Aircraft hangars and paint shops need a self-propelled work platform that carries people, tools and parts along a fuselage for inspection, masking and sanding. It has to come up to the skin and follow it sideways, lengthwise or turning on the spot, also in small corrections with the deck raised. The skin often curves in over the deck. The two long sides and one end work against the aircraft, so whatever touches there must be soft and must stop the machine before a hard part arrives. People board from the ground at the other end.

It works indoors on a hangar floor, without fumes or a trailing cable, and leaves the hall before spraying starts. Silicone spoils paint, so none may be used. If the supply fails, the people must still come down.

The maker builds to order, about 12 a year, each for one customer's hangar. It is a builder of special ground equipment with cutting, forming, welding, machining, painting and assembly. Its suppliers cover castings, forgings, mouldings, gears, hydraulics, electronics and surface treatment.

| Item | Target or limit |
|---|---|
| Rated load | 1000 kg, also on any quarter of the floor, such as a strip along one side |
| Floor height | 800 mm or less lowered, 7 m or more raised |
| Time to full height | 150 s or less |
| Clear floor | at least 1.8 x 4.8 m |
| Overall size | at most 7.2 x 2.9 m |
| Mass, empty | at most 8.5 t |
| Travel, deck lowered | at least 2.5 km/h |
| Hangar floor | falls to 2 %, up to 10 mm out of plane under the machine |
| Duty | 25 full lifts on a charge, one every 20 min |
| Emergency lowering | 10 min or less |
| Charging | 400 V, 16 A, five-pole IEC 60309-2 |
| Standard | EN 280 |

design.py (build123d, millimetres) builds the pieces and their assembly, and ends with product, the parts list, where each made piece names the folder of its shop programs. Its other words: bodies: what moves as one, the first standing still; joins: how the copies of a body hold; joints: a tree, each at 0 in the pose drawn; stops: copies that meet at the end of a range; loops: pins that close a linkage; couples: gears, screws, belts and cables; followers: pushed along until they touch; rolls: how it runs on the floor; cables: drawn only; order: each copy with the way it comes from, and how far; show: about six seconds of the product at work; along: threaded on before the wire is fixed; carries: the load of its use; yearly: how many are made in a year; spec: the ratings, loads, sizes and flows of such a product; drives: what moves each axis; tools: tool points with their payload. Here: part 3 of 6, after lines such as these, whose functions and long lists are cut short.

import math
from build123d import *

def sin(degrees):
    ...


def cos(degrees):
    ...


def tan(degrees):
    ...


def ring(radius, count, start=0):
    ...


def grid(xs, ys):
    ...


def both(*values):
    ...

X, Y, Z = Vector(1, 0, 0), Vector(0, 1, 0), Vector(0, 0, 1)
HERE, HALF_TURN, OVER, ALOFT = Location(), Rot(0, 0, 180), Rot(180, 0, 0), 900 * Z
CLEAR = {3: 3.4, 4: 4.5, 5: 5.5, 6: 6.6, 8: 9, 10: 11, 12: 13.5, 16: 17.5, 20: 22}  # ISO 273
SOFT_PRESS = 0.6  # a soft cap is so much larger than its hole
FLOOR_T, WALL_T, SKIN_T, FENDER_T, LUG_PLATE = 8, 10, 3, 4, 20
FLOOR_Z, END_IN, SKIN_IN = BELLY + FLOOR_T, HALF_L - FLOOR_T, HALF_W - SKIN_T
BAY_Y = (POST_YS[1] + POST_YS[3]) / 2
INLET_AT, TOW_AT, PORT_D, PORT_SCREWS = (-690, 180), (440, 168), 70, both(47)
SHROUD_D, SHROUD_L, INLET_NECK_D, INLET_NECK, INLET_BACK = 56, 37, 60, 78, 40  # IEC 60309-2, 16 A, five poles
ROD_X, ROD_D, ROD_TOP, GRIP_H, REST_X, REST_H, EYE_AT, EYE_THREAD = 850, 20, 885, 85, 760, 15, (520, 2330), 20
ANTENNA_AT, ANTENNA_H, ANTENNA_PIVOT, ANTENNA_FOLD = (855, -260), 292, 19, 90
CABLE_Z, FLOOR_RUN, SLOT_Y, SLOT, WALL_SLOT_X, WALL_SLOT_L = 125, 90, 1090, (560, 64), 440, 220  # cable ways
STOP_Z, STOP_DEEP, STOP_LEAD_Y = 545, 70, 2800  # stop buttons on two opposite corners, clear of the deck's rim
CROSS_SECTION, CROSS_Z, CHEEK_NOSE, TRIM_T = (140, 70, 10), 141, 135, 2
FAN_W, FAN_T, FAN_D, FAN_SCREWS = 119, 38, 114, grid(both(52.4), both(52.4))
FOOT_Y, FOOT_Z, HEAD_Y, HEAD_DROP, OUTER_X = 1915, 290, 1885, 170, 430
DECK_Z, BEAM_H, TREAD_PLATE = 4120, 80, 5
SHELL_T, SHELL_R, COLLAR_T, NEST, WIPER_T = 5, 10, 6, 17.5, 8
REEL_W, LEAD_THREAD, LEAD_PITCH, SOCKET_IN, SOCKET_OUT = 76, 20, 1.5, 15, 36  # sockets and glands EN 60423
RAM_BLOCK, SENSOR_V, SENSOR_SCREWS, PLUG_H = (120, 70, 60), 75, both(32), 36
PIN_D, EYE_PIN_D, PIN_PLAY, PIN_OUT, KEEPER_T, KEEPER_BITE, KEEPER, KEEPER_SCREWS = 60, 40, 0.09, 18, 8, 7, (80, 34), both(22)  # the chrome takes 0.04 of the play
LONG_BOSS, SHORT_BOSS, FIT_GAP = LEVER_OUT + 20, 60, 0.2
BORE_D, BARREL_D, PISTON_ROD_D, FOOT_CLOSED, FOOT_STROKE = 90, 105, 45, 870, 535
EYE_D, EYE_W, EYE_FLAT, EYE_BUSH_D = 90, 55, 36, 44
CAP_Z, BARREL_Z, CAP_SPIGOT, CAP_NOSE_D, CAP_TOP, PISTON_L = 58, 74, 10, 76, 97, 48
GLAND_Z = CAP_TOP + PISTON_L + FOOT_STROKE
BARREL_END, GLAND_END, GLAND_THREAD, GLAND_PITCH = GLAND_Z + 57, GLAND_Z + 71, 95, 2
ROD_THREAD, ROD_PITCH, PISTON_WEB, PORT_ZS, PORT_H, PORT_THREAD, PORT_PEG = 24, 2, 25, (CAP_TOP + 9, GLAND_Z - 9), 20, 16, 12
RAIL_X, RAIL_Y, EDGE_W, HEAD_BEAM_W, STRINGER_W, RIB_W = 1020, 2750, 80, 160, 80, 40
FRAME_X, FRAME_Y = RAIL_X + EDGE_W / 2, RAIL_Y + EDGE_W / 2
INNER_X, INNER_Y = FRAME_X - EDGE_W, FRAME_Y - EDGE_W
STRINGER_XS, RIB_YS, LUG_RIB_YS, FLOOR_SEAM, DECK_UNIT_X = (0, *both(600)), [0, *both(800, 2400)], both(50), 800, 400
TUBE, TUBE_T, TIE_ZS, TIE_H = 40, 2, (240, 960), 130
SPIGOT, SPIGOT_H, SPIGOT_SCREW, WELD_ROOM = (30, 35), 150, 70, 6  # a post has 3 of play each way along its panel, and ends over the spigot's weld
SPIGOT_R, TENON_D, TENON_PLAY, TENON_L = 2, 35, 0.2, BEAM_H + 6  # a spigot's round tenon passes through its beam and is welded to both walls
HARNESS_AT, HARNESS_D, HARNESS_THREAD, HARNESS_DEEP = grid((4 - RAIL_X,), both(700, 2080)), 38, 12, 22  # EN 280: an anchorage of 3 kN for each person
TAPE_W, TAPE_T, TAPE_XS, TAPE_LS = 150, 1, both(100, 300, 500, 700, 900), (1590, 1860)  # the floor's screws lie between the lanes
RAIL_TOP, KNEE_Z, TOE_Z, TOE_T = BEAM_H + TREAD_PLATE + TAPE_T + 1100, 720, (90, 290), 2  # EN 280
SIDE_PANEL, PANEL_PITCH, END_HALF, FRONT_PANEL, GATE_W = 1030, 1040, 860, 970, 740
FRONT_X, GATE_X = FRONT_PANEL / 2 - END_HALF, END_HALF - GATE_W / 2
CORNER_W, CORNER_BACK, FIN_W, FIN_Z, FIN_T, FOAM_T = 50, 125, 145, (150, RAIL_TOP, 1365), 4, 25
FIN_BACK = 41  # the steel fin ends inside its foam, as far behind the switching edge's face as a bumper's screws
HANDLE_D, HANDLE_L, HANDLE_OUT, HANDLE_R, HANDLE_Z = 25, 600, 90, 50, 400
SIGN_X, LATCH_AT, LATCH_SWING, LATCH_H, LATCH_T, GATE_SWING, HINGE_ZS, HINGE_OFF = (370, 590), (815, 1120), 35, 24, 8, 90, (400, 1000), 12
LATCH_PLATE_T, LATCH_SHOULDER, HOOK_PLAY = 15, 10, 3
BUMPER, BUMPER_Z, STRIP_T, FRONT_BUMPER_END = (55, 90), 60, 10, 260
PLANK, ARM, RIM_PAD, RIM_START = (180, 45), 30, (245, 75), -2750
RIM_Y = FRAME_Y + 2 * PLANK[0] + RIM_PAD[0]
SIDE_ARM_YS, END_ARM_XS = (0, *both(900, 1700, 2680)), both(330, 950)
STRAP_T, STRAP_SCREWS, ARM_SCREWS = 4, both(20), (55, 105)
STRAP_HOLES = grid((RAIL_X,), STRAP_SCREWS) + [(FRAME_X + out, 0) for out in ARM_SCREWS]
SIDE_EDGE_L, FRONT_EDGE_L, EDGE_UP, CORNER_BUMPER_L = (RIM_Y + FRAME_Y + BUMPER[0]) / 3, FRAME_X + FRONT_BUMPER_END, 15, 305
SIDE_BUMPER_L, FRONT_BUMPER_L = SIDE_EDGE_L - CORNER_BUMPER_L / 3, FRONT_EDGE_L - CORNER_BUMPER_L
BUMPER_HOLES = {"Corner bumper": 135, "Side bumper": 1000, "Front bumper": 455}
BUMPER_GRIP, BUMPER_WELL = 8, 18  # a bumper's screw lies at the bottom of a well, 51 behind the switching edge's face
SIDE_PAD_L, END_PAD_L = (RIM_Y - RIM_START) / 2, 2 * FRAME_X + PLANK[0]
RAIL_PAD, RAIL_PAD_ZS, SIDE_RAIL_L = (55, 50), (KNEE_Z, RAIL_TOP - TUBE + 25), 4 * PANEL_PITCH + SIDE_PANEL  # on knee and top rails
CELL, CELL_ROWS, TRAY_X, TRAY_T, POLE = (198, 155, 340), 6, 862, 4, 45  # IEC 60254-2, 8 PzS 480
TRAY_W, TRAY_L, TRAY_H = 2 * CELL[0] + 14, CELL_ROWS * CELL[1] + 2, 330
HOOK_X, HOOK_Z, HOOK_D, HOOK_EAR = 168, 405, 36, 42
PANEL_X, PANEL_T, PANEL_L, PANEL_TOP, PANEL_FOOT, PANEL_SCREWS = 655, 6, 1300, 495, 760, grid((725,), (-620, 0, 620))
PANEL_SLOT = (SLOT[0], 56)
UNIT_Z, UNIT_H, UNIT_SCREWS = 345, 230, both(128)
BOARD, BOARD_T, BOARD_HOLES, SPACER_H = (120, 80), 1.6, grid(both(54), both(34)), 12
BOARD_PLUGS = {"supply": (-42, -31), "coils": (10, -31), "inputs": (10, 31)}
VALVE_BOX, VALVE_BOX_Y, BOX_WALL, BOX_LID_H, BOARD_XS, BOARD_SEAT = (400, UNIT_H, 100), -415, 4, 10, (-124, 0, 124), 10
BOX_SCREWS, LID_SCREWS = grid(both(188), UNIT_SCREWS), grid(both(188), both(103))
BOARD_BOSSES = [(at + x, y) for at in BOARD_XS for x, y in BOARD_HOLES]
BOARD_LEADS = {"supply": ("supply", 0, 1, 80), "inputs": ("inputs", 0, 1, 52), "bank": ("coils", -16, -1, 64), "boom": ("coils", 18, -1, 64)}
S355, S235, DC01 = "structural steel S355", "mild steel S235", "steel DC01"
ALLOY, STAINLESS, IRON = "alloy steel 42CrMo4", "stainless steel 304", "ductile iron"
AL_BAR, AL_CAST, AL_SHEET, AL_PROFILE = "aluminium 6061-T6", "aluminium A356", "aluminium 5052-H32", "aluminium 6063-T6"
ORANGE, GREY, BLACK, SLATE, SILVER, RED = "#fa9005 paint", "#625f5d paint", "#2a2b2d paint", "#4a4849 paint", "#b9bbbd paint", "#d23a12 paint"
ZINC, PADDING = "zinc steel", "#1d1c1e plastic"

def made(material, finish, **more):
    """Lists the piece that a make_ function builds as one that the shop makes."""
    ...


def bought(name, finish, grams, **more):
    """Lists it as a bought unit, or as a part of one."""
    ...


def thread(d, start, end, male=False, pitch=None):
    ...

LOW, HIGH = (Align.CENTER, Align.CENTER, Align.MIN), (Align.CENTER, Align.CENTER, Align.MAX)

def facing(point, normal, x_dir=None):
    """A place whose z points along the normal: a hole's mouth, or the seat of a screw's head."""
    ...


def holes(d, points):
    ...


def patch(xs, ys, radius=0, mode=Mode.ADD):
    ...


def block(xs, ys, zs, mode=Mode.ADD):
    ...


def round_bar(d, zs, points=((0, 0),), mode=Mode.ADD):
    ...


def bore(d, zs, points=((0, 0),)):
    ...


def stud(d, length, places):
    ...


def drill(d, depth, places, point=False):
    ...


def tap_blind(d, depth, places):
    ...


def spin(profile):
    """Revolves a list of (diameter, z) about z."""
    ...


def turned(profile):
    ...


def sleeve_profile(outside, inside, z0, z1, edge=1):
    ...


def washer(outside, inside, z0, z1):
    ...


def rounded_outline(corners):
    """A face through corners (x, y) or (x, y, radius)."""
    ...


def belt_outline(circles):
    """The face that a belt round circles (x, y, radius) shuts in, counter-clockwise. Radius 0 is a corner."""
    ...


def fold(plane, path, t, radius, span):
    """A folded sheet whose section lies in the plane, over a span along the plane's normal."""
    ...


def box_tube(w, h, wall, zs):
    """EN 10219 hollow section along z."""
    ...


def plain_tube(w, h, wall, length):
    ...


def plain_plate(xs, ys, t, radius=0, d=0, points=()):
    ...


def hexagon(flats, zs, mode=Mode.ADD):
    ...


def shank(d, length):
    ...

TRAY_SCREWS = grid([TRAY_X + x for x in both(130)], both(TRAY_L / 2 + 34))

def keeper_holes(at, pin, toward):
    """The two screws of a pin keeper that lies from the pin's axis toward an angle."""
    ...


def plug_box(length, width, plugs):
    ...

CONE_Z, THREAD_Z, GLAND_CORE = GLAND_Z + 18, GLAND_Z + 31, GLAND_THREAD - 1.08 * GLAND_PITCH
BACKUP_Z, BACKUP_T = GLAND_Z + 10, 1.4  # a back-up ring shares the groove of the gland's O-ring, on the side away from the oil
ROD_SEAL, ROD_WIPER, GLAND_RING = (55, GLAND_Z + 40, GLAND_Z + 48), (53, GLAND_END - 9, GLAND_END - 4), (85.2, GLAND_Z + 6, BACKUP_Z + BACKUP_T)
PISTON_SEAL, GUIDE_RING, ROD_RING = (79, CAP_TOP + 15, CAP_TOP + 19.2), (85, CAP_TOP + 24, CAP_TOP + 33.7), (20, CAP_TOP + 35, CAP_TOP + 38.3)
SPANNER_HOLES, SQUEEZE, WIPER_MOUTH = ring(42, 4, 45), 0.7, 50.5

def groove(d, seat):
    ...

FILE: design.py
@made(IRON, ZINC, threads=[thread(GLAND_THREAD, (0, 0, BARREL_END - 4), (0, 0, THREAD_Z + 3), True, GLAND_PITCH)])
def make_gland():
    nose, guide = BORE_D - 0.08, PISTON_ROD_D + 0.1
    with BuildPart() as part:
        spin([(guide + 2, GLAND_Z), (nose - 2, GLAND_Z), (nose, GLAND_Z + 2), *groove(nose, GLAND_RING), (nose, THREAD_Z), (GLAND_THREAD, THREAD_Z + 3), (GLAND_THREAD, BARREL_END - 4), (GLAND_THREAD - 3, BARREL_END - 4), (GLAND_THREAD - 3, BARREL_END),
              (BARREL_D + 3, BARREL_END), (BARREL_D + 3, GLAND_END - 2), (BARREL_D - 1, GLAND_END), (WIPER_MOUTH, GLAND_END), (WIPER_MOUTH, ROD_WIPER[2]), *groove(guide, ROD_WIPER)[2::-1], *groove(guide, ROD_SEAL)[::-1], (guide, GLAND_Z + 1)])
        drill(8, 8, [Pos(x, y, GLAND_END) for x, y in SPANNER_HOLES], point=True)
    return part.part


PISTON_TOP = CAP_TOP + PISTON_L
NUT_SEAT, ROD_END = PISTON_TOP - PISTON_WEB, FOOT_CLOSED - EYE_FLAT


@made(IRON, "steel")
def make_piston():
    d, relief = BORE_D - 0.2, BORE_D - 6
    return turned([(56, CAP_TOP), (relief, CAP_TOP), (relief, CAP_TOP + 10), (d, CAP_TOP + 10), *groove(d, PISTON_SEAL), *groove(d, GUIDE_RING), (d, PISTON_TOP - 10), (relief, PISTON_TOP - 10), (relief, PISTON_TOP),
                   (ROD_THREAD + 2, PISTON_TOP), (ROD_THREAD, PISTON_TOP - 1), (ROD_THREAD, NUT_SEAT), (56, NUT_SEAT)])


@made(S355, "chrome", threads=[thread(ROD_THREAD, (0, 0, NUT_SEAT + 1), (0, 0, CAP_TOP + 1), True, ROD_PITCH)])
def make_piston_rod():
    tip, seat = CAP_TOP + 1, ROD_THREAD - 0.04
    return turned([(0, tip), (ROD_THREAD - 3, tip), (seat, tip + 1.5), *groove(seat, (ROD_THREAD - 3, NUT_SEAT + 1, NUT_SEAT + 5)), *groove(seat, ROD_RING), (seat, PISTON_TOP), (PISTON_ROD_D - 3, PISTON_TOP), (PISTON_ROD_D, PISTON_TOP + 4), (PISTON_ROD_D, ROD_END), (0, ROD_END)])


@bought("rod seal 45 x 55 x 6, polyurethane", "blue plastic", 8, material="TPU")
def make_rod_seal():
    return washer(ROD_SEAL[0], PISTON_ROD_D - 2 * SQUEEZE, ROD_SEAL[1], ROD_SEAL[2] - 2)

@bought("rod wiper 45 x 53 x 5, polyurethane", "white plastic", 4, material="TPU")
def make_rod_wiper():
    (floor, start, end), lip = ROD_WIPER, PISTON_ROD_D - 1
    return turned([(PISTON_ROD_D + 2, start), (floor, start), (floor, end), (WIPER_MOUTH - 1, end), (lip + 2, end + 2), (lip, end + 2), (PISTON_ROD_D + 2, end - 2)])


SLIDE_RING_BORE, ENERGISER_CORD = 84.8, 3.5


@bought("piston slide ring ISO 7425-1 90 x 79 x 4.2, hard polyurethane of 60 Shore D, 400 bar over a 0.3 gap", "red plastic", 4, material="TPU")
def make_piston_seal():
    _, start, end = PISTON_SEAL
    return turned(sleeve_profile(BORE_D + SQUEEZE, SLIDE_RING_BORE, start + 0.1, end - 0.1, 0.4))


@bought(f"ORING {PISTON_SEAL[0]}x{ENERGISER_CORD}", "black rubber", 3)
def make_energiser_ring():
    with BuildPart() as part:  # it presses the slide ring against the bore
        Torus((PISTON_SEAL[0] + ENERGISER_CORD) / 2, ENERGISER_CORD / 2)
    return part.part


@bought("split guide band ISO 10766 90 x 85 x 9.7, fabric-reinforced phenolic", "brown plastic", 9, material="phenolic laminate")
def make_guide_ring():
    with BuildPart() as part:
        add(washer(BORE_D - 0.05, *GUIDE_RING))
        block((0, BORE_D), both(1.5), GUIDE_RING[1:], Mode.SUBTRACT)
    return part.part


@bought("ORING 85x3", "black rubber", 2)
def make_gland_ring():
    with BuildPart() as part:
        Torus(44, 1.5)
    return part.part


@bought(f"uncut back-up ring {GLAND_RING[0]} x {BORE_D} x {BACKUP_T}, hard polyurethane of 60 Shore D", "red plastic", 1, material="TPU")
def make_backup_ring():
    return washer(BORE_D, GLAND_RING[0], BACKUP_Z, BACKUP_Z + BACKUP_T)


@bought("ORING 20x2.5", "black rubber", 1)
def make_rod_ring():
    with BuildPart() as part:
        Torus(11.25, 1.25)
    return part.part


PORT_STUD = [thread(PORT_THREAD, (0, 0, 0), (0, 0, -10), True, 1.5)]


@bought("double load-holding valve 350 bar, set to 300, banjo-mounted M16 x 1.5", ZINC, 520, threads=PORT_STUD)
def make_holding_valve():
    with BuildPart() as part:
        block(both(26), both(24), (0, 30))
        hexagon(22, (30, 36))
        round_bar(PORT_THREAD, (-10, 0))
        bore(8, (-10, 15))
    return part.part


@bought("banjo fitting M16 x 1.5 for 10 mm pipe", ZINC, 120, threads=PORT_STUD)
def make_banjo():
    with BuildPart() as part:
        round_bar(28, (0, 26))
        hexagon(22, (26, 32))
        round_bar(PORT_THREAD, (-10, 0))
        bore(8, (-10, 15))
    return part.part


# ---------------------------------------------------------------- deck frame: tubes lie along their z, with y up
def lengthwise(x, y, z=BEAM_H / 2):
    return facing((x, y, z), Y, -X)


def crosswise(x, y, z=BEAM_H / 2):
    return facing((x, y, z), X, Y)


def seen_from(place, places):
    return [place.inverse() * other for other in places]


# Each rail panel: its pieces' family, its width, its place and the beam under it.
RAIL_PANELS = [("Side", SIDE_PANEL, Pos(side * RAIL_X, k * PANEL_PITCH) * Rot(0, 0, side * 90), f"Side beam-{number}") for number, side in ((1, -1), (2, 1)) for k in range(-2, 3)]
RAIL_PANELS += [("Rear", 2 * END_HALF, Pos(0, RAIL_Y) * HALF_TURN, "End beam-1"), ("Front", FRONT_PANEL, Pos(FRONT_X, -RAIL_Y), "Gate beam-1")]
# The padded rails of each working side: their family, length, middle and panels, and the corner that their leads come from.
RAIL_RUNS = [("Side", SIDE_RAIL_L, RAIL_PANELS[2][2], range(5), 2), ("Side", SIDE_RAIL_L, RAIL_PANELS[7][2], range(5, 10), 0), ("Rear", 2 * END_HALF, RAIL_PANELS[10][2], range(10, 11), 1)]
HARNESS_PLACES = [Pos(x, y, BEAM_H) * Rot(0, 0, 90) for x, y in HARNESS_AT]


def spigot_places(on):
    return [place * Pos(x, (TUBE - SPIGOT[1]) / 2 - TUBE_T, BEAM_H) for _, width, place, under in RAIL_PANELS if under == on for x in both((width - TUBE) / 2)]


def bumper_seat(piece):
    """Where a bumper's screw meets the beam."""
    return facing((-BUMPER[0] / 2, BEAM_H / 2 - BUMPER_Z, BUMPER_HOLES[piece]), X)


# Each run of bumpers starts at a place whose x points outward, and lists its pieces with their starts along it.
SIDE_RUN, FRONT_RUN = lengthwise(-FRAME_X - BUMPER[0] / 2, -FRAME_Y - BUMPER[0], BUMPER_Z), facing((FRONT_BUMPER_END, -FRAME_Y - BUMPER[0] / 2, BUMPER_Z), -X, -Y)
SIDE_BUMPERS = [("Corner bumper", 0), *[("Side bumper", CORNER_BUMPER_L + k * SIDE_BUMPER_L) for k in range(3)]]
FRONT_BUMPERS = [("Front bumper", 0), ("Corner bumper", FRONT_BUMPER_L)]
SIDE_BUMPER_SCREWS, FRONT_BUMPER_SCREWS = [[run * Pos(0, 0, start) * bumper_seat(piece) for piece, start in pieces] for run, pieces in ((SIDE_RUN, SIDE_BUMPERS), (FRONT_RUN, FRONT_BUMPERS))]
GATE_BEAM_SCREWS = [facing((800, -FRAME_Y, z), -Y) for z in (25, 60)]  # they blank the threads for an optional gangway
MIDDLE_SCREW_YS, END_SCREW_YS = both(FLOOR_SEAM - 60), (FLOOR_SEAM + 60, 1650, INNER_Y - 50)
LONG_STRINGER, SHORT_START = 2 * HEAD_Y - HEAD_BEAM_W, HEAD_Y + HEAD_BEAM_W / 2
RIB_SPANS = {"Inner rib": (STRINGER_W / 2, STRINGER_XS[-1] - STRINGER_W / 2), "Outer rib": (STRINGER_XS[-1] + STRINGER_W / 2, INNER_X), "Rest stub": (STRINGER_XS[-1] + STRINGER_W / 2, REST_X + 40)}
EDGE_SECTION, HEAD_SECTION, STRINGER_SECTION, RIB_SECTION, ARM_SECTION = (EDGE_W, BEAM_H, 4), (HEAD_BEAM_W, BEAM_H, 6), (STRINGER_W, BEAM_H, 3), (RIB_W, BEAM_H, 2), (ARM, ARM, 3)
RAIL_SECTION, CORNER_SECTION = (TUBE, TUBE, TUBE_T), (CORNER_W, TUBE, 3)
RIVET_HOLE, BUMPER_SLEEVE, BRACKET_T = {6: 9, 8: 11}, 12, 5


def beam(section, length, d=0, depth=0, places=()):
    with BuildPart() as part:
        box_tube(*section, (0, length))
        if places:
            drill(d, depth, places)
    return part.part


def on_top(section, zs):
    return [facing((0, section[1] / 2, z), Y) for z in zs]


LEFT_BEAM, FRONT_BEAM = lengthwise(-RAIL_X, -FRAME_Y), crosswise(-INNER_X, -RAIL_Y)


def strap_seats(x, ys):
    """Under a side beam. Both beams have these threads, so that either side can take the wide rim."""
    return [facing((x, y + step, 0), -Z) for y in ys for step in STRAP_SCREWS]


def edge_beam(place, length, tenons, riveted=(), tapped=()):
    with BuildPart() as part:
        box_tube(*EDGE_SECTION, (0, length))
        for d, depth, places in ((TENON_D, BEAM_H, tenons), (RIVET_HOLE[8], 10, riveted), (6, 10, tapped)):
            if places:
                drill(d, depth, seen_from(place, places))
    return part.part


@made(S355, BLACK)
def make_side_beam():
    return edge_beam(LEFT_BEAM, 2 * FRAME_Y, spigot_places("Side beam-1") + HARNESS_PLACES, SIDE_BUMPER_SCREWS, strap_seats(-RAIL_X, SIDE_ARM_YS))


@made(S355, BLACK)
def make_gate_beam():
    return edge_beam(FRONT_BEAM, 2 * INNER_X, spigot_places("Gate beam-1"), FRONT_BUMPER_SCREWS, GATE_BEAM_SCREWS)


@made(S355, BLACK)
def make_end_beam():
    return edge_beam(HALF_TURN * FRONT_BEAM, 2 * INNER_X, spigot_places("End beam-1"))


DECK_UNITS = [facing((x, -SHORT_START, BEAM_H / 2), -Y, X) for x in both(DECK_UNIT_X)]


@made(S355, BLACK)
def make_head_beam():
    return beam(HEAD_SECTION, 2 * INNER_X, 5, 10, seen_from(crosswise(-INNER_X, -HEAD_Y), [unit * Pos(x, 0) for unit in DECK_UNITS for x in SENSOR_SCREWS]))


@made(S355, BLACK)
def make_long_stringer():
    return beam(STRINGER_SECTION, LONG_STRINGER, RIVET_HOLE[6], 10, on_top(STRINGER_SECTION, [LONG_STRINGER / 2 + y for y in MIDDLE_SCREW_YS + both(*END_SCREW_YS[:2])]))


@made(S355, BLACK)
def make_short_stringer():
    return beam(STRINGER_SECTION, INNER_Y - SHORT_START, RIVET_HOLE[6], 10, on_top(STRINGER_SECTION, [END_SCREW_YS[2] - SHORT_START]))


def rib(name, section=RIB_SECTION):
    return beam(section, RIB_SPANS[name][1] - RIB_SPANS[name][0])


@made(S355, BLACK)
def make_rest_stub():
    return rib("Rest stub", STRINGER_SECTION)  # lands on a rubber rest


@made(S355, BLACK)
def make_inner_rib():
    return rib("Inner rib")


@made(S355, BLACK)
def make_outer_rib():
    return rib("Outer rib")


@made(S355, BLACK)
def make_beam_cap():
    w, h, wall = EDGE_SECTION
    return plain_plate(both((w - FIT_GAP) / 2 - wall), both((h - FIT_GAP) / 2 - wall), wall, wall)


PLANK_SCREWS, PLANK_T = both(PLANK[0] / 3), 3


@made(S355, BLACK)
def make_side_arm():
    with BuildPart() as part:
        box_tube(*ARM_SECTION, (0, PLANK[0]))
        drill(RIVET_HOLE[6], 10, on_top(ARM_SECTION, [PLANK[0] / 2 + x for x in PLANK_SCREWS]))
        drill(6, 10, [facing((0, -ARM / 2, z), -Y) for z in ARM_SCREWS])
    return part.part


@made(S235, ZINC)
def make_arm_strap():
    """Ties an arm's underside to the side beam's."""
    return plain_plate((RAIL_X - 25, FRAME_X + ARM_SCREWS[1] + 15), both(35), STRAP_T, 5, CLEAR[6], STRAP_HOLES)


@made(S355, BLACK)
def make_end_arm():
    return beam(ARM_SECTION, 2 * PLANK[0], RIVET_HOLE[6], 10, on_top(ARM_SECTION, [k * PLANK[0] + x for k in (0.5, 1.5) for x in PLANK_SCREWS]))


def rivet_nut(d, wall):
    """As set, with its bulge behind the wall. Its small head sinks flush into the hole."""
    body, start, end = RIVET_HOLE[d] - 0.1, -wall - 3, -wall - 4 - d
    return turned([(d, end), (body, end), (body, -wall - 1.5), (body + 2.5, -wall - 1.5), (body + 2.5, -wall), (body, -wall), (body, 0), (d + 1, 0), (d + 1, start), (d, start)])


@bought("knurled blind rivet nut M6, small head", ZINC, 4, set=True, threads=[thread(6, (0, 0, -6), (0, 0, -13))])
def make_small_rivet_nut():
    return rivet_nut(6, STRINGER_SECTION[2])


@bought("knurled blind rivet nut M8, small head", ZINC, 6, set=True, threads=[thread(8, (0, 0, -7), (0, 0, -16))])
def make_large_rivet_nut():
    return rivet_nut(8, EDGE_SECTION[2])


@bought("spacer sleeve 12 x 8.4 x 8", "aluminium", 1)
def make_bumper_sleeve():
    return washer(BUMPER_SLEEVE, 8.4, 0, BUMPER_GRIP)


@bought("soft push-in cap for an 18 hole", "light grey plastic", 2, material="TPE")
def make_bumper_cap():
    d = BUMPER_WELL
    return turned([(0, 0), (d - 4, 0), (d - 4, -8), (d - 2, -8), (d + SOFT_PRESS, -6), (d + SOFT_PRESS, 0), (d + 3, 0), (d + 3, 1), (d - 6, 3), (0, 3)])


@made(S355, BLACK)
def make_head_lug():
    with BuildPart() as part:
        with BuildSketch():
            add(belt_outline([(0, 0, 58), (58, HEAD_DROP, 0), (-58, HEAD_DROP, 0)]))
            holes(PIN_D, [(0, 0)])
            holes(10, keeper_holes((0, 0), PIN_D, 90))
        extrude(amount=LUG_PLATE)
    return part.part


@made(S355, BLACK)
def make_lug_rib():
    with BuildPart() as part:
        with BuildSketch():
            Polygon((0, 0), (0, -130), (10, -130), (50, -15), (50, 0), align=None)
        extrude(amount=FLOOR_T / 2, both=True)
    return part.part


@made(S355, BLACK)
def make_strike_plate():
    """Pushes a buffer's rod down."""
    with BuildPart() as part:
        fold(Plane.XZ, [(INNER_X, 20), (INNER_X, BEAM_H), (RIB_SPANS["Rest stub"][1], BEAM_H)], BRACKET_T, 8, both(STRINGER_W / 2))
    return part.part


@made(S235, BLACK)
def make_antenna_ramp():
    """Lies between two ribs. Its slope of 23 degrees tips the antenna over."""
    start, low, high = -ANTENNA_AT[1] - 15, 26, BEAM_H - 8
    with BuildPart() as part:
        fold(Plane.YZ, [(RIB_W / 2, low), (start, low), (start + (high - low) / tan(23), high), (RIB_YS[2] - RIB_W / 2, high)], SKIN_T, 4, both(STRINGER_W / 2))
    return part.part


@made(S235, SILVER)
def make_cable_bar():
    return plain_plate((-INNER_X, -700), both(12), BRACKET_T, 3)


@made(S235, SILVER)
def make_mounting_plate():
    """Takes the junction box of the optional work lights."""
    return plain_plate((-220, -STRINGER_W / 2), both(100), SKIN_T)


@made(S235, SILVER)
def make_line_bracket():
    """Takes the couplings of the optional air and power lines."""
    return plain_plate((-220, -STRINGER_W / 2), both(25), SKIN_T, 0, 22, grid((-185, -125), (0,)))


def tenon():
    d = TENON_D - TENON_PLAY
    spin([(0, -TENON_L), (d - 2, -TENON_L), (d, 1 - TENON_L), (d, 0), (0, 0)])


@made(S355, BLACK)
def make_rail_spigot():
    with BuildPart() as part:
        with BuildSketch():
            RectangleRounded(SPIGOT[1], SPIGOT[1], SPIGOT_R)
        extrude(amount=SPIGOT_H)
        for side in both(1):
            block((side * SPIGOT[0] / 2, side * SPIGOT[1]), both(SPIGOT[1]), (WELD_ROOM - 1, SPIGOT_H), Mode.SUBTRACT)
        tenon()
        drill(8, SPIGOT[1], [facing((0, SPIGOT[1] / 2, SPIGOT_SCREW), Y)])
    return part.part


@made(S355, BLACK)
def make_harness_block():
    with BuildPart() as part:
        round_bar(HARNESS_D, (0, WELD_ROOM))
        tenon()
        tap_blind(HARNESS_THREAD, HARNESS_DEEP, [Pos(0, 0, WELD_ROOM)])
    return part.part


@bought("swivel anchor eye M12 for one person's harness, EN 795 type A, 12 kN", "yellow paint", 130, threads=[thread(HARNESS_THREAD, (0, 0, 0), (0, 0, -18), True)])
def make_harness_eye():
    with BuildPart() as part:  # behind the toe board
        spin([*shank(HARNESS_THREAD, 18), (HARNESS_THREAD, 0), (28, 0), (28, 6), (20, 12), (0, 12)])
        with Locations((0, 0, 27)):
            Torus(18.5, 5, rotation=(90, 0, 0))
    return part.part


def floor_screws(ys):
    return grid(STRINGER_XS, ys)


DECK_LEAD_AT = (INNER_X - 30, INNER_Y - 30)


def floor_plate(ys, screws):
    with BuildPart() as part:
        with BuildSketch():
            patch(both(RAIL_X - TUBE / 2 - 5), ys)
            holes(12, grid(both(DECK_LEAD_AT[0]), DECK_LEAD_AT[1:]))  # for leads; EN 280 lets no 15 mm ball through a floor
            with Locations(*grid(both(RAIL_X), (RAIL_Y,))):
                RegularPolygon(EDGE_W, 4, mode=Mode.SUBTRACT)
        extrude(amount=TREAD_PLATE)
        with Locations(*[(x, y, TREAD_PLATE) for x, y in floor_screws(screws)]):
            CounterSinkHole(CLEAR[6] / 2, 6.72, counter_sink_angle=90)
    return part.part


@made(AL_SHEET, "#3d3e40 paint")
def make_middle_floor_plate():
    return floor_plate(both(FLOOR_SEAM - 1), MIDDLE_SCREW_YS)


@made(AL_SHEET, "#3d3e40 paint")
def make_end_floor_plate():
    return floor_plate((FLOOR_SEAM + 1, RAIL_Y - TUBE / 2 - 5), END_SCREW_YS)


@bought("self-adhesive anti-slip tape, mineral grit R13, 150 wide, 1590 long", "#232425 plastic", 190, material="PVC")
def make_middle_grit_tape():
    return plain_plate(both(TAPE_W / 2), both(TAPE_LS[0] / 2), TAPE_T)


@bought("self-adhesive anti-slip tape, mineral grit R13, 150 wide, 1860 long", "#232425 plastic", 220, material="PVC")
def make_end_grit_tape():
    return plain_plate(both(TAPE_W / 2), (FLOOR_SEAM + 5, FLOOR_SEAM + 5 + TAPE_LS[1]), TAPE_T)


# ---------------------------------------------------------------- rim and corner guards
def plank_outline():
    """An open extrusion: a bottom with two shallow grooves, two walls and two ribs."""
    w, h, t = PLANK[0] / 2, PLANK[1], PLANK_T
    half = [(w / 3 - 5, 0), (w / 3 - 2, t), (w / 3 + 2, t), (w / 3 + 5, 0), (w, 0), (w, h), (w - 12, h), (w - 12, h - t), (w - t, h - t), (w - t, t), (w / 3 + 7, t), (w / 3 + t / 2, 3 * t), (w / 3 + t / 2, h - 15), (w / 3 - t / 2, h - 15), (w / 3 - t / 2, 3 * t), (w / 3 - 7, t)]
    return half + [(-x, y) for x, y in half[::-1]]


def plank(span, arms):
    with BuildPart() as part:
        with BuildSketch(Plane.XY.offset(span[0])):
            Polygon(*plank_outline(), align=None)
        extrude(amount=span[1] - span[0])
        drill(CLEAR[6], PLANK_T, [facing((x, 0, z), -Y) for x, z in grid(PLANK_SCREWS, arms)])
    return part.part


@made(AL_PROFILE, "#77787a paint")
def make_side_plank():
    return plank((RIM_START + WIPER_T, RIM_Y - RIM_PAD[0]), SIDE_ARM_YS)


@made(AL_PROFILE, "#77787a paint")
def make_end_plank():
    return plank(both(FRAME_X), END_ARM_XS)


@made("rubber NBR", "black rubber")
def make_plank_cap():
    return plain_plate(both(PLANK[0] / 2), (0, PLANK[1] + 15), WIPER_T, 4)


PAD_R, WELL_DEEP = 10, BUMPER[0] - BUMPER_GRIP - 1


def padding(section, length, seat=None):
    with BuildPart() as part:
        with BuildSketch():
            RectangleRounded(*section, PAD_R)
        extrude(amount=length - 2)
        if seat is not None:
            mouth = seat * Pos(0, 0, section[0])
            drill(BUMPER_SLEEVE, section[0], [mouth])
            drill(BUMPER_WELL, WELL_DEEP, [mouth], point=True)
    return part.part


@made("foam", PADDING)
def make_side_bumper():
    return padding(BUMPER, SIDE_BUMPER_L, bumper_seat("Side bumper"))


@made("foam", PADDING)
def make_front_bumper():
    return padding(BUMPER, FRONT_BUMPER_L, bumper_seat("Front bumper"))


@made("foam", PADDING)
def make_corner_bumper():
    return padding(BUMPER, CORNER_BUMPER_L, bumper_seat("Corner bumper"))


@made("foam", PADDING)
def make_side_pad():
    return padding(RIM_PAD, SIDE_PAD_L)


@made("foam", PADDING)
def make_end_pad():
    return padding(RIM_PAD, END_PAD_L)


@made("foam", PADDING)
def make_side_rail_pad():
    return padding(RAIL_PAD, SIDE_PANEL)


@made("foam", PADDING)
def make_rear_rail_pad():
    return padding(RAIL_PAD, 2 * END_HALF)


def switching_edge(length, width=30):
    """Its sticky back lies on x = 0."""
    with BuildPart() as part:
        with BuildSketch():
            add(rounded_outline([(0, -width / 2), (STRIP_T, -width / 2, 7), (STRIP_T, width / 2, 7), (0, width / 2)]))
        extrude(amount=length - 2)
    return part.part


@bought("self-adhesive safety switching edge 30 x 10, 2080 long", "black rubber", 520)
def make_side_edge():
    return switching_edge(SIDE_EDGE_L)


@bought("self-adhesive safety switching edge 30 x 10, 1320 long", "black rubber", 330)
def make_front_edge():
    return switching_edge(FRONT_EDGE_L)


@bought("self-adhesive safety switching edge 30 x 10, 3070 long", "black rubber", 770)
def make_long_edge():
    return switching_edge(SIDE_PAD_L)


@bought("self-adhesive safety switching edge 30 x 10, 2300 long", "black rubber", 580)
def make_end_edge():
    return switching_edge(END_PAD_L)


@bought("self-adhesive safety switching edge 30 x 10, 5190 long", "black rubber", 1300)
def make_side_rail_edge():
    return switching_edge(SIDE_RAIL_L)


@bought("self-adhesive safety switching edge 30 x 10, 1720 long", "black rubber", 430)
def make_rear_rail_edge():
    return switching_edge(2 * END_HALF)


@bought("self-adhesive safety switching edge 50 x 10, 1215 long", "#6c6c6e plastic", 480)
def make_corner_edge():
    return switching_edge(FIN_Z[2] - FIN_Z[0], 50)


WEB_X, WEB_Y, WEB_BACK = RAIL_X + TUBE / 2, RAIL_Y + TUBE / 2, CORNER_BACK - 10
# A corner's pieces are drawn about the point where the rails' outer faces meet, with x and y outward.
FIN_PLACE = Rot(0, 0, 45) * Pos(SKIN_T - WEB_BACK * cos(45), 0) * Rot(90, 0, 0)
CORNER_FAR = CORNER_BACK + TUBE / 2 + CORNER_W / 2


@made(S235, SLATE)
def make_corner_post():
    return plain_tube(*CORNER_SECTION, RAIL_TOP - BEAM_H)


DECK_STOP_PLACE = facing((-WEB_BACK / 2, -WEB_BACK / 2, RAIL_TOP - 45), -X - Y, X - Y)


def corner_web(tapped=()):
    with BuildPart() as part:
        fold(Plane.XY, [(6 - CORNER_FAR, 0), (-WEB_BACK, 0), (0, -WEB_BACK), (0, 6 - CORNER_FAR)], SKIN_T, 4, (TOE_Z[0], RAIL_TOP))
        for x in tapped:
            drill(5, SKIN_T, [DECK_STOP_PLACE * Pos(x, 0)])
    return part.part


@made(S235, SLATE)
def make_corner_web():
    return corner_web()


@made(S235, SLATE)
def make_stop_web():
    return corner_web(SENSOR_SCREWS)


@made(S235, SLATE)
def make_corner_cap():
    with BuildPart() as part:
        with BuildSketch():
            add(rounded_outline([(*corner, 3) for corner in ((-CORNER_FAR, 0), (-CORNER_FAR, -TUBE), (-TUBE, -CORNER_FAR), (0, -CORNER_FAR), (0, -WEB_BACK), (-WEB_BACK, 0))]))
            holes(5, [(CORNER_W / 2 - CORNER_FAR, -TUBE / 2), (-TUBE / 2, CORNER_W / 2 - CORNER_FAR)])  # vents
        extrude(amount=SKIN_T)
    return part.part


def fin(span, t):
    with BuildPart() as part:
        with BuildSketch():
            Polygon((0, FIN_Z[0]), (FIN_W, FIN_Z[0]), (FIN_W, FIN_Z[2]), (0, FIN_Z[1]), align=None)
            patch(span, (0, FIN_Z[2]), mode=Mode.INTERSECT)
        extrude(amount=t)
    return part.part


@made(S235, BLACK)
def make_guard_fin():
    return fin((0, FIN_W - FIN_BACK), FIN_T)


@made("foam", "#2e2b2d plastic")
def make_guard_pad():
    return fin((6, FIN_W), FOAM_T)


# ---------------------------------------------------------------- guardrails: a panel lies along x, and -y is outside
def rail_post(low, screwed):
    top = RAIL_TOP - TUBE / 2
    with BuildPart() as part:
        box_tube(*RAIL_SECTION, (low, RAIL_TOP + 1))
        split(bisect_by=Plane((0, 0, top), z_dir=(1, 0, -1)))
        if screwed:
            drill(CLEAR[8], TUBE, [facing((0, TUBE / 2, BEAM_H + SPIGOT_SCREW), Y)])
    return part.part


def top_rail(width):
    with BuildPart() as part:
        box_tube(*RAIL_SECTION, both(width / 2 + 1))
        for side in (-1, 1):
            split(bisect_by=Plane((0, 0, side * (width - TUBE) / 2), z_dir=(1, 0, -side)))
    return part.part


def knee_rail(width):
    return beam(RAIL_SECTION, width - 2 * TUBE, 5, 5, [facing((0, -TUBE / 2, 40), -Y)])  # vent


def toe_board(width):
    return plain_plate(both(width / 2 - 8), TOE_Z, TOE_T, 2)


@made(S355, ORANGE)
def make_rail_post():
    return rail_post(BEAM_H + WELD_ROOM, True)


@made(S235, ORANGE)
def make_rail_tie():
    """Welded inside an end panel's post, it bears on the corner post when the rail is pushed outward."""
    return plain_plate(both(35), both(TIE_H / 2), LATCH_T, 5)


@made(S235, ORANGE)
def make_gate_post():
    return rail_post(TOE_Z[0], False)


@made(S235, ORANGE)
def make_side_top_rail():
    return top_rail(SIDE_PANEL)


@made(S235, ORANGE)
def make_side_knee_rail():
    return knee_rail(SIDE_PANEL)


@made(S235, ORANGE)
def make_side_toe_board():
    return toe_board(SIDE_PANEL)


@made(S235, ORANGE)
def make_front_top_rail():
    return top_rail(FRONT_PANEL)


@made(S235, ORANGE)
def make_front_knee_rail():
    return knee_rail(FRONT_PANEL)


@made(S235, ORANGE)
def make_front_toe_board():
    return toe_board(FRONT_PANEL)


@made(S235, ORANGE)
def make_rear_top_rail():
    return top_rail(2 * END_HALF)


@made(S235, ORANGE)
def make_rear_knee_rail():
    return knee_rail(2 * END_HALF)


@made(S235, ORANGE)
def make_rear_toe_board():
    return toe_board(2 * END_HALF)


@made(S235, ORANGE)
def make_gate_top_rail():
    return top_rail(GATE_W)


@made(S235, ORANGE)
def make_gate_knee_rail():
    return knee_rail(GATE_W)


@made(S235, ORANGE)
def make_gate_toe_board():
    return toe_board(GATE_W)


@made(S235, ORANGE)
def make_grab_handle():
    with BuildPart() as part:
        with BuildLine(Plane.XZ) as path:
            FilletPolyline((0, 0), (0, HANDLE_OUT), (HANDLE_L, HANDLE_OUT), (HANDLE_L, 0), radius=HANDLE_R)
        with BuildSketch():
            Circle(HANDLE_D / 2)
            Circle(HANDLE_D / 2 - 2.5, mode=Mode.SUBTRACT)
        sweep(path=path.line)
    return part.part


@made(S235, "#dfe3ee paint")
def make_sign_plate():
    return plain_plate(SIGN_X, (TOE_Z[1], KNEE_Z - 5), TOE_T)


@made(S235, ORANGE)
def make_gate_strut():
    return plain_tube(*RAIL_SECTION, KNEE_Z - TUBE / 2 - TOE_Z[0] - 20)


@made(S235, "#e6e4e4 paint")
def make_label_plate():
    return plain_plate(both(115), (-105, 0), TOE_T, 4)


@made(S235, "#b5b0b0 paint")
def make_tool_hanger():
    with BuildPart() as part:
        fold(Plane.XZ, [(150, -110), (150, 0), (-150, 0), (-150, -110)], BRACKET_T, BRACKET_T, both(25))
        drill(20, 310, [facing((155, 0, -80), X)])
    return part.part


REMOTE, HOLDER_Z = (120, 200, 90), 995


@made(S235, SLATE)
def make_remote_holder():
    with BuildPart() as part:  # y = 0 lies on the top rail's inner face
        fold(Plane.YZ, [(0, RAIL_TOP - 10), (0, HOLDER_Z), (REMOTE[1] + 24, HOLDER_Z), (REMOTE[1] + 24, HOLDER_Z + 40)], BRACKET_T, BRACKET_T, both(REMOTE[0] / 2))
    return part.part


@bought("radio remote control with two joysticks, stop button and magnetic base", "#9a9493 plastic", 1400)
def make_remote_control():
    with BuildPart() as part:
        with BuildSketch():
            RectangleRounded(*REMOTE[:2], 20)
        extrude(amount=REMOTE[2])
        fillet(part.edges().group_by(Axis.Z)[-1], 10)
        round_bar(16, (REMOTE[2], REMOTE[2] + 45), grid((0,), both(60)))
        round_bar(34, (REMOTE[2], REMOTE[2] + 22))
    return part.part


GATE_HINGE = "weld-on spring hinge 100, self-closing, with 90 degree stop"


@bought(GATE_HINGE, ORANGE, 260, material=S235)
def make_hinge_base():
    with BuildPart() as part:  # about its pin; the leaf lies toward -x
        block((-38, -4), (-HINGE_OFF, 4 - HINGE_OFF), both(50))
        round_bar(20, both(50))
        bore(21, both(25.1))
        round_bar(9.9, both(26))
        block((-16, -12), (-HINGE_OFF, 22), both(20))
    return part.part


@bought(GATE_HINGE, ORANGE, 180, material=S235)
def make_hinge_leaf():
    with BuildPart() as part:
        block((4, 38), (-HINGE_OFF, 4 - HINGE_OFF), both(25))
        round_bar(20, both(25))
        block((0, 20), (4, 8), both(20))
        block((14, 20), (8, 12), both(20))
        bore(10, both(25))
    return part.part


@made(S235, ORANGE)
def make_gate_stop():
    return plain_plate((END_HALF - 32, END_HALF + 40), [KNEE_Z + z for z in both(30)], LATCH_T, 5)


LATCH_STOP = (LATCH_AT[0] + 30 * cos(LATCH_SWING) - (LATCH_H / 2 + 5) * sin(LATCH_SWING), LATCH_AT[1] - 30 * sin(LATCH_SWING) - (LATCH_H / 2 + 5) * cos(LATCH_SWING))
LATCH_REST = (LATCH_AT[0] + 25, LATCH_AT[1] + LATCH_H / 2 + 5)


@made(S235, ORANGE)
def make_latch_plate():
    with BuildPart() as part:
        with BuildSketch():
            add(rounded_outline([(END_HALF - 8, 1050, 3), (END_HALF - 8, RAIL_TOP - 8, 3), (750, RAIL_TOP - 8, 3), (750, RAIL_TOP - TUBE, 3), (END_HALF - TUBE, 1050, 3)]))
            holes(8, [LATCH_AT])
            holes(6, [LATCH_REST, LATCH_STOP])
        extrude(amount=LATCH_PLATE_T)
    return part.part


@made(S235, RED)
def make_gate_latch():
    """Its tail outweighs its nose, which so rises to a peg on the gate: behind the hook, or level with the hook's ramp while the gate is open."""
    h = LATCH_H / 2
    with BuildPart() as part:
        with BuildSketch():
            add(rounded_outline([(95, -h, 4), (95, h, 4), (-105, h, 15), (-75, -105, 8), (-52, -105, 8), (-72, -h, 6)]))
            holes(10, [(0, 0)])
        extrude(amount=LATCH_T)
    return part.part


@bought("shoulder screw ISO 7379 10 x 10, M8", ZINC, 20, threads=[thread(8, (0, 0, 0), (0, 0, -13), True)])
def make_latch_screw():
    top = LATCH_SHOULDER + 7
    with BuildPart() as part:
        spin([*shank(8, 13), (8, 0), (9.95, 0), (9.95, LATCH_SHOULDER), (16, LATCH_SHOULDER), (16, top), (0, top)])
        hexagon(5, (top - 4, top), Mode.SUBTRACT)
    return part.part


@made(S235, SLATE)
def make_latch_hook():
    h, throat = LATCH_H / 2, LATCH_PLATE_T + LATCH_SHOULDER + HOOK_PLAY
    with BuildPart() as part:  # x away from the corner post
        with BuildSketch():
            add(rounded_outline([(0, h + 1), (throat, h + 1), (throat, -h), (throat + 5, -h), (throat + 39, h + 10, 4), (throat + 39, h + 28, 4), (0, h + 28)]))
        extrude(amount=FLOOR_T)
    return part.part


@bought("coded magnetic gate switch 24 V, self-adhesive", "yellow plastic", 60)
def make_gate_switch():
    with BuildPart() as part:
        Box(26, 60, 14, align=LOW)
        chamfer(part.edges().group_by(Axis.Z)[-1], 2)
    return part.part


@bought("coded magnet for the gate switch, self-adhesive", "yellow plastic", 15)
def make_gate_magnet():
    return plain_plate(both(13), both(10), 8, 2)


BOX_PLUGS = {"bus": -104, "left": -86, "right": -68, "centre": -50, "inclinometer": 0, "edges": 50, "stop": 77, "gate": 104}


@bought("safe input box 24 V IP67 with three load-pin inputs and overload sounder, CANopen, M12 plugs", "black plastic", 480)
def make_deck_box():
    return plug_box(232, 50, BOX_PLUGS)


STOP_BOX = (48, 70, 60)


def mushroom(foot):
    spin([(d, foot + z) for d, z in ((0, 0), (24, 0), (24, 16), (42, 16), (42, 24), (30, 30), (0, 30))])


@bought("emergency stop box 24 V, two break contacts, with a flashing ring for overload", "red plastic", 220)
def make_deck_stop():
    with BuildPart() as part:
        with BuildSketch():
            RectangleRounded(78, STOP_BOX[1], 5)
            holes(CLEAR[5], grid(SENSOR_SCREWS, (0,)))
        extrude(amount=4)
        Box(*STOP_BOX, align=LOW)
        mushroom(STOP_BOX[2])
    return part.part


# ---------------------------------------------------------------- battery
@made(S235, BLACK)
def make_battery_tray():
    w = TRAY_W / 2
    with BuildPart() as part:
        fold(Plane.XZ, [(w, TRAY_H), (w, TRAY_T), (-w, TRAY_T), (-w, TRAY_H)], TRAY_T, 5, both(TRAY_L / 2))
    return part.part


@made(S235, BLACK)
def make_tray_end():
    with BuildPart() as part:
        fold(Plane.YZ, [(TRAY_L / 2, HOOK_Z + HOOK_EAR), (TRAY_L / 2, 0), (TRAY_L / 2 + 52, 0)], TRAY_T, 5, both(TRAY_W / 2 + TRAY_T))
        drill(CLEAR[8], TRAY_T, [Pos(x - TRAY_X, y, TRAY_T) for x, y in TRAY_SCREWS if y > 0])
        block(both(HOOK_X - HOOK_EAR), both(TRAY_L), (TRAY_H, HOOK_Z + HOOK_EAR), Mode.SUBTRACT)
        drill(HOOK_D, TRAY_T, [facing((x, TRAY_L / 2, HOOK_Z), -Y) for x in both(HOOK_X)])  # crane hooks go in above the cells
    return part.part

@bought("lead-acid traction cell 2 V 480 Ah, 8 PzS", "light grey plastic", 27500)
def make_battery_cell():
    with BuildPart() as part:
        Box(*CELL, align=LOW)
        round_bar(30, (CELL[2], CELL[2] + 22), grid((0,), both(POLE)))
        round_bar(36, (CELL[2], CELL[2] + 26), [(55, 0)])  # watering plug
    return part.part


# ---------------------------------------------------------------- electrical units
# Each has its width and depth; a panel lists its units with their places along it.
UNITS = {"Servo drive": (130, 150), "Busbar box": (220, 150), "Pump inverter": (190, 150), "Main contactor": (90, 110), "Main fuse": (90, 70), "Control fuse": (60, 70), "Precharge unit": (50, 70),
         "Charger": (420, 220), "Mains breaker": (90, 90), "Ground station": (160, 220), "Brake release": (70, 200), "Standby battery": (360, 180),
         "Motion controller": (200, 110), "Safety controller": (130, 110), "Valve relay": (80, 110), "Radio receiver": (110, 70), "Converter": (120, 120)}
PANELS = {"Drive panel": [*[("Servo drive", -580 + 135 * k) for k in range(4)], ("Busbar box", 10), ("Pump inverter", 225), ("Control fuse", 360), ("Main contactor", 445), ("Main fuse", 545), ("Precharge unit", 620)],
          "Charger panel": [("Charger", -400), ("Mains breaker", -125), ("Ground station", 60), ("Brake release", 180), ("Standby battery", 400)],
          "Control panel": [("Valve relay", -160), ("Safety controller", -40), ("Motion controller", 150), ("Radio receiver", 350), ("Converter", 520)]}
SOCKETS = {"Busbar box": 8, "Safety controller": 6}  # in a row; the others have 4


def on_panel(y, z=UNIT_Z):
    return facing((PANEL_X, y, z), X, Y)


def panel_slot(name):
    return on_panel((BAY_Y - SLOT_Y) * (1 if name == "Drive panel" else -1), CABLE_Z + 8)


def panel(name, more=()):
    with BuildPart() as part:
        fold(Plane.XZ, [(PANEL_X - PANEL_T, PANEL_TOP), (PANEL_X - PANEL_T, FLOOR_Z), (PANEL_FOOT, FLOOR_Z)], PANEL_T, PANEL_T, both(PANEL_L / 2))
        drill(CLEAR[8], PANEL_T, [Pos(x, y, FLOOR_Z + PANEL_T) for x, y in PANEL_SCREWS])
        drill(6, PANEL_T, [on_panel(y, UNIT_Z + z) for _, y in PANELS[name] for z in UNIT_SCREWS] + list(more))
        with BuildSketch(Plane(panel_slot(name))):
            SlotOverall(*PANEL_SLOT)
        extrude(amount=-PANEL_T, mode=Mode.SUBTRACT)
    return part.part


@made(S235, ZINC)
def make_drive_panel():
    return panel("Drive panel")


@made(S235, ZINC)
def make_charger_panel():
    return panel("Charger panel")


@made(S235, ZINC)
def make_control_panel():
    return panel("Control panel", [on_panel(VALVE_BOX_Y) * Pos(*at) for at in BOX_SCREWS])


def socket(name, k):
    """The mouth of a unit's keyed socket or terminal: the first row along its underside, the second along its top."""
    (width, depth), row = UNITS[name], SOCKETS.get(name, 4)
    side = -1 if k < row else 1
    return facing(((k % row - (row - 1) / 2) * width / (1.1 * row), side * (UNIT_H / 2 + 8), depth - 35), side * Y, X)


def unit(name, fins=0):
    (width, depth), row = UNITS[name], SOCKETS.get(name, 4)
    with BuildPart() as part:
        with BuildSketch():
            RectangleRounded(width, UNIT_H + 50, 6)
            holes(CLEAR[6], grid((0,), UNIT_SCREWS))
        extrude(amount=4)
        block(both(width / 2), both(UNIT_H / 2), (4, depth))
        chamfer(part.edges().group_by(Axis.Z)[-1], 3)
        for k in range(fins):
            x = (k + 1) * width / (fins + 1) - width / 2
            block((x - 4, x + 4), both(UNIT_H), (depth - 18, depth), Mode.SUBTRACT)
        stud(min(24, 0.8 * width / row), 8, [socket(name, k) * Pos(0, 0, -8) for k in range(2 * row)])
    return part.part


@bought("servo drive 48 V 100 A, 300 A peak, with brake output and safe torque off", "aluminium", 4200)
def make_servo_drive():
    return unit("Servo drive", 6)


@bought("pump inverter 48 V 350 A, 450 A peak", "aluminium", 6000)
def make_pump_inverter():
    return unit("Pump inverter", 9)


@bought("main contactor 48 V 600 A, 1500 A for 10 s, breaks 2400 A, two poles in series, coil 24 V", "black plastic", 2400)
def make_main_contactor():
    return unit("Main contactor")


@bought("precharge unit 48 V: 10 A fuse, force-guided relay with 24 V coil, 5 ohm resistor and link voltage monitor", "aluminium", 600)
def make_precharge_unit():
    return unit("Precharge unit", 2)


@bought("fuse box 80 V with two strip fuses, 500 A and 125 A", "white plastic", 1200)
def make_main_fuse():
    return unit("Main fuse")


@bought("fuse box 80 V with two fuses, 20 A and 2 A", "white plastic", 400)
def make_control_fuse():
    return unit("Control fuse")


@bought("four-pole breaker 400 V 16 A with 30 mA residual-current trip, in its box", "light grey plastic", 1000)
def make_mains_breaker():
    return unit("Mains breaker")


@bought("battery charger 48 V 100 A, with monitored fan outputs and drive-inhibit contact", "dark grey paint", 21000)
def make_charger():
    return unit("Charger", 16)


@bought("motion controller 24 V 20 W with CANopen, current-regulated valve outputs and chassis tilt sensor", "light grey plastic", 1800)
def make_motion_controller():
    return unit("Motion controller")


@bought("safety controller 24 V 10 W with two-channel speed monitor", "yellow plastic", 1100)
def make_safety_controller():
    return unit("Safety controller")


@bought("radio receiver 24 V 5 W with two stop relays", "grey plastic", 900)
def make_radio_receiver():
    return unit("Radio receiver")


@bought("DC converter 48 V to 24 V 600 W, fused", "aluminium", 2200)
def make_converter():
    return unit("Converter", 6)


@bought("busbar box 48 V 600 A, 1500 A for 10 s, with plus and minus bar and five fuses, 4 x 125 A and 355 A", "white plastic", 3200)
def make_busbar_box():
    return unit("Busbar box")


@bought("safety relay 24 V 16 A, two force-guided contacts in series", "yellow plastic", 600)
def make_valve_relay():
    return unit("Valve relay")


@bought("uninterruptible supply 24 V with sealed 26 Ah battery, its charger, and fused outputs of 25 A and 80 A", "dark grey paint", 20000)
def make_standby_battery():
    return unit("Standby battery")


KEY_X, PENDANT_X, PENDANT = -45, 30, (70, 200, 50)


@bought("ground control station 24 V in a steel box, with key selector: off, remote, ground", "light grey paint", 2800, material=DC01)
def make_ground_station():
    face = UNITS["Ground station"][1]
    with BuildPart() as part:
        add(unit("Ground station"))
        round_bar(30, (face, face + 14), [(KEY_X, 0)])
        block((KEY_X - 1, KEY_X + 1), both(11), (face, face + 38))
    return part.part


@bought("brake release box 24 V 6 A for towing, with key switch, sounder, jump socket and four diode-coupled outputs", "light grey paint", 1300, material=DC01)
def make_brake_release():
    face = UNITS["Brake release"][1]
    with BuildPart() as part:
        add(unit("Brake release"))
        round_bar(30, (face, face + 14), [(0, 0), (0, -60)])
        block(both(1), both(11), (face, face + 38))
    return part.part


@bought("pendant 24 V with stop, raise, lower and emergency-lowering buttons, holding magnet and 5 m spiral lead", "yellow plastic", 900)
def make_ground_pendant():
    with BuildPart() as part:
        with BuildSketch():
            RectangleRounded(*PENDANT[:2], 12)
        extrude(amount=PENDANT[2])
        round_bar(40, (PENDANT[2], PENDANT[2] + 25), [(0, 65)])
        round_bar(24, (PENDANT[2], PENDANT[2] + 8), grid((0,), (15, -25, -65)))
    return part.part


@made("FR4", "green plastic")
def make_valve_board():
    """Six low-side switches, each with a shunt that the controller reads: a boom's foot up and down, its telescope out and in, and its two stage valves."""
    return plain_plate(both(BOARD[0] / 2), both(BOARD[1] / 2), BOARD_T, 0, 3.2, BOARD_HOLES)


def gland_place(board_x, lead):
    header, shift, wall, high = BOARD_LEADS[lead]
    return facing((board_x + BOARD_PLUGS[header][0] + shift, wall * VALVE_BOX[1] / 2, high), wall * Y, Z)


BOX_GLANDS = [gland_place(x, lead) for x, lead in grid(BOARD_XS, BOARD_LEADS)]
BOX_THREADS = [thread(3, (*at, BOARD_SEAT), (*at, BOARD_SEAT - 7)) for at in BOARD_BOSSES] + [thread(6, (*at, VALVE_BOX[2]), (*at, VALVE_BOX[2] - 14)) for at in LID_SCREWS]
BOX_THREADS += [thread(LEAD_THREAD, place.position, (place * Pos(0, 0, -BOX_WALL)).position, pitch=LEAD_PITCH) for place in BOX_GLANDS]


def box_half(high, hollow):
    with BuildSketch(mode=Mode.PRIVATE) as outside:
        RectangleRounded(*VALVE_BOX[:2], 8)
    extrude(outside.sketch, high)
    with BuildSketch(Plane.XY.offset(hollow[0]), mode=Mode.PRIVATE) as inside:
        RectangleRounded(*[size - 2 * BOX_WALL for size in VALVE_BOX[:2]], 4)
        with Locations(*LID_SCREWS):
            Rectangle(18, 18, mode=Mode.SUBTRACT)
    extrude(inside.sketch, hollow[1] - hollow[0], mode=Mode.SUBTRACT)


@bought("die-cast aluminium enclosure 400 x 230 x 110, IP66, with outside lugs and twelve entries M20 x 1.5", "light grey paint", 2600, threads=BOX_THREADS)
def make_valve_box():
    with BuildPart() as part:
        box_half(VALVE_BOX[2], (BOX_WALL, VALVE_BOX[2]))
        with Locations(*BOX_SCREWS):
            Box(20, 36, BOX_WALL, align=LOW)
        bore(CLEAR[6], (0, BOX_WALL), BOX_SCREWS)
        round_bar(10, (BOX_WALL, BOARD_SEAT), BOARD_BOSSES)
        bore(3, (BOARD_SEAT - 7, BOARD_SEAT), BOARD_BOSSES)
        bore(6, (VALVE_BOX[2] - 14, VALVE_BOX[2]), LID_SCREWS)
        drill(LEAD_THREAD, BOX_WALL, BOX_GLANDS)
    return part.part


@bought("lid for the enclosure 400 x 230, IP66, with its gasket in a groove", "light grey paint", 1100)
def make_valve_box_lid():
    with BuildPart() as part:
        box_half(BOX_LID_H, (0, BOX_LID_H - BOX_WALL))
        bore(CLEAR[6], (0, BOX_LID_H), LID_SCREWS)
    return part.part


@bought("hexagon spacer M3 x 12, male and female", "brass", 3, threads=[thread(3, (0, 0, 0), (0, 0, -6), True), thread(3, (0, 0, SPACER_H), (0, 0, SPACER_H - 7))])
def make_board_spacer():
    with BuildPart() as part:
        hexagon(5.5, (0, SPACER_H))
        round_bar(3, (-6, 0))
        bore(3, (SPACER_H - 7, SPACER_H))
    return part.part


def panel_fitting(profile):
    """A fitting on a 4 mm flange with two screws."""
    with BuildPart() as part:
        with BuildSketch():
            RectangleRounded(112, 76, 10)
            holes(CLEAR[6], grid(PORT_SCREWS, (0,)))
        extrude(amount=4)
        spin(profile)
    return part.part


@bought("emergency stop button 24 V, two break contacts, in a sunk flanged cup", "red plastic", 200)
def make_stop_button():
    cup, floor = PORT_D - 2, -24
    with BuildPart() as part:  # sunk, so that what the corner brushes can't tear it off
        add(panel_fitting([(0, -STOP_DEEP), (44, -STOP_DEEP), (44, floor - 3), (cup, floor - 3), (cup, 0), (0, 0)]))
        bore(cup - 4, (floor, 4))
        mushroom(floor)
    return part.part


@bought("battery isolator switch 48 V 600 A, 1500 A for 10 s, flanged", "red plastic", 650)
def make_isolator():
    return panel_fitting([(0, -80), (48, -80), (48, 12), (20, 12), (20, 24), (60, 24), (60, 36), (0, 36)])


@bought("charging inlet IEC 60309-2, 400 V 16 A, five poles, rear-mounted", "red plastic", 260)
def make_charging_inlet():
    tip = -INLET_NECK - SHROUD_L
    with BuildPart() as part:
        add(panel_fitting([(0, -INLET_NECK), (SHROUD_D - 5, -INLET_NECK), (SHROUD_D - 5, tip), (SHROUD_D, tip), (SHROUD_D, -INLET_NECK), (INLET_NECK_D, -INLET_NECK), (INLET_NECK_D, INLET_BACK - 10), (30, INLET_BACK), (0, INLET_BACK)]))
        round_bar(5, (tip + 1, -INLET_NECK), ring(13.25, 5, 90))
        block(both(2.5), (SHROUD_D / 2 - 1, SHROUD_D / 2 + 3), (tip, tip + 10))  # key
    return part.part


@bought("warning sounder 24 V 95 dB, flanged", "black plastic", 140)
def make_sounder():
    return panel_fitting([(0, -45), (46, -45), (46, 7), (0, 7)])


@bought("ring cable lug M6 for 6 mm2, tinned", ZINC, 3)
def make_earth_lug():
    with BuildPart() as part:
        round_bar(12, (0, 1))
        block((-20, 0), both(3), (0, 1))
        stud(6, 9, [facing((-20, 0, 3.5), X)])
        bore(6.4, (0, 1))
    return part.part


def fan():
    with BuildPart() as part:
        with BuildSketch():
            RectangleRounded(FAN_W, FAN_W, 6)
            holes(FAN_D, [(0, 0)])
            holes(CLEAR[4], FAN_SCREWS)
        extrude(amount=FAN_T)
        with Locations((0, 0, 1), (0, 0, FAN_T - 1)), GridLocations(10, 0, 10, 1):
            Box(2, FAN_W, 2)
        round_bar(54, (1, FAN_T - 1))
    return part.part


@bought("fan 48 V 18 W, 119 x 119 x 38, 280 m3/h, with two finger guards", "black plastic", 420)
def make_bay_fan():
    return fan()


@bought("explosion-proof fan 48 V 18 W, 119 x 119 x 38, 280 m3/h, with speed signal and two finger guards", "black plastic", 480)
def make_battery_fan():
    return fan()  # EN 62485-3 asks 16 m3/h for each bay of twelve cells


def edge_trim(length, width, t):
    """A rubber channel round an opening in a plate that lies from z = 0 to t."""
    with BuildPart() as part:
        for grow, zs, mode in ((3, (-TRIM_T, 0), Mode.ADD), (0, (0, t), Mode.ADD), (3, (t, t + TRIM_T), Mode.ADD), (-TRIM_T, (-TRIM_T, t + TRIM_T), Mode.SUBTRACT)):
            with BuildSketch(Plane.XY.offset(zs[0])):
                if length == width:
                    Circle(width / 2 + grow)
                else:
                    SlotOverall(length + 2 * grow, width + 2 * grow)
            extrude(amount=zs[1] - zs[0], mode=mode)
    return part.part


@bought("rubber grommet strip for 10 plate, 1190 long", "black rubber", 55, material="rubber EPDM")
def make_girder_grommet():
    return edge_trim(*SLOT, WALL_T)
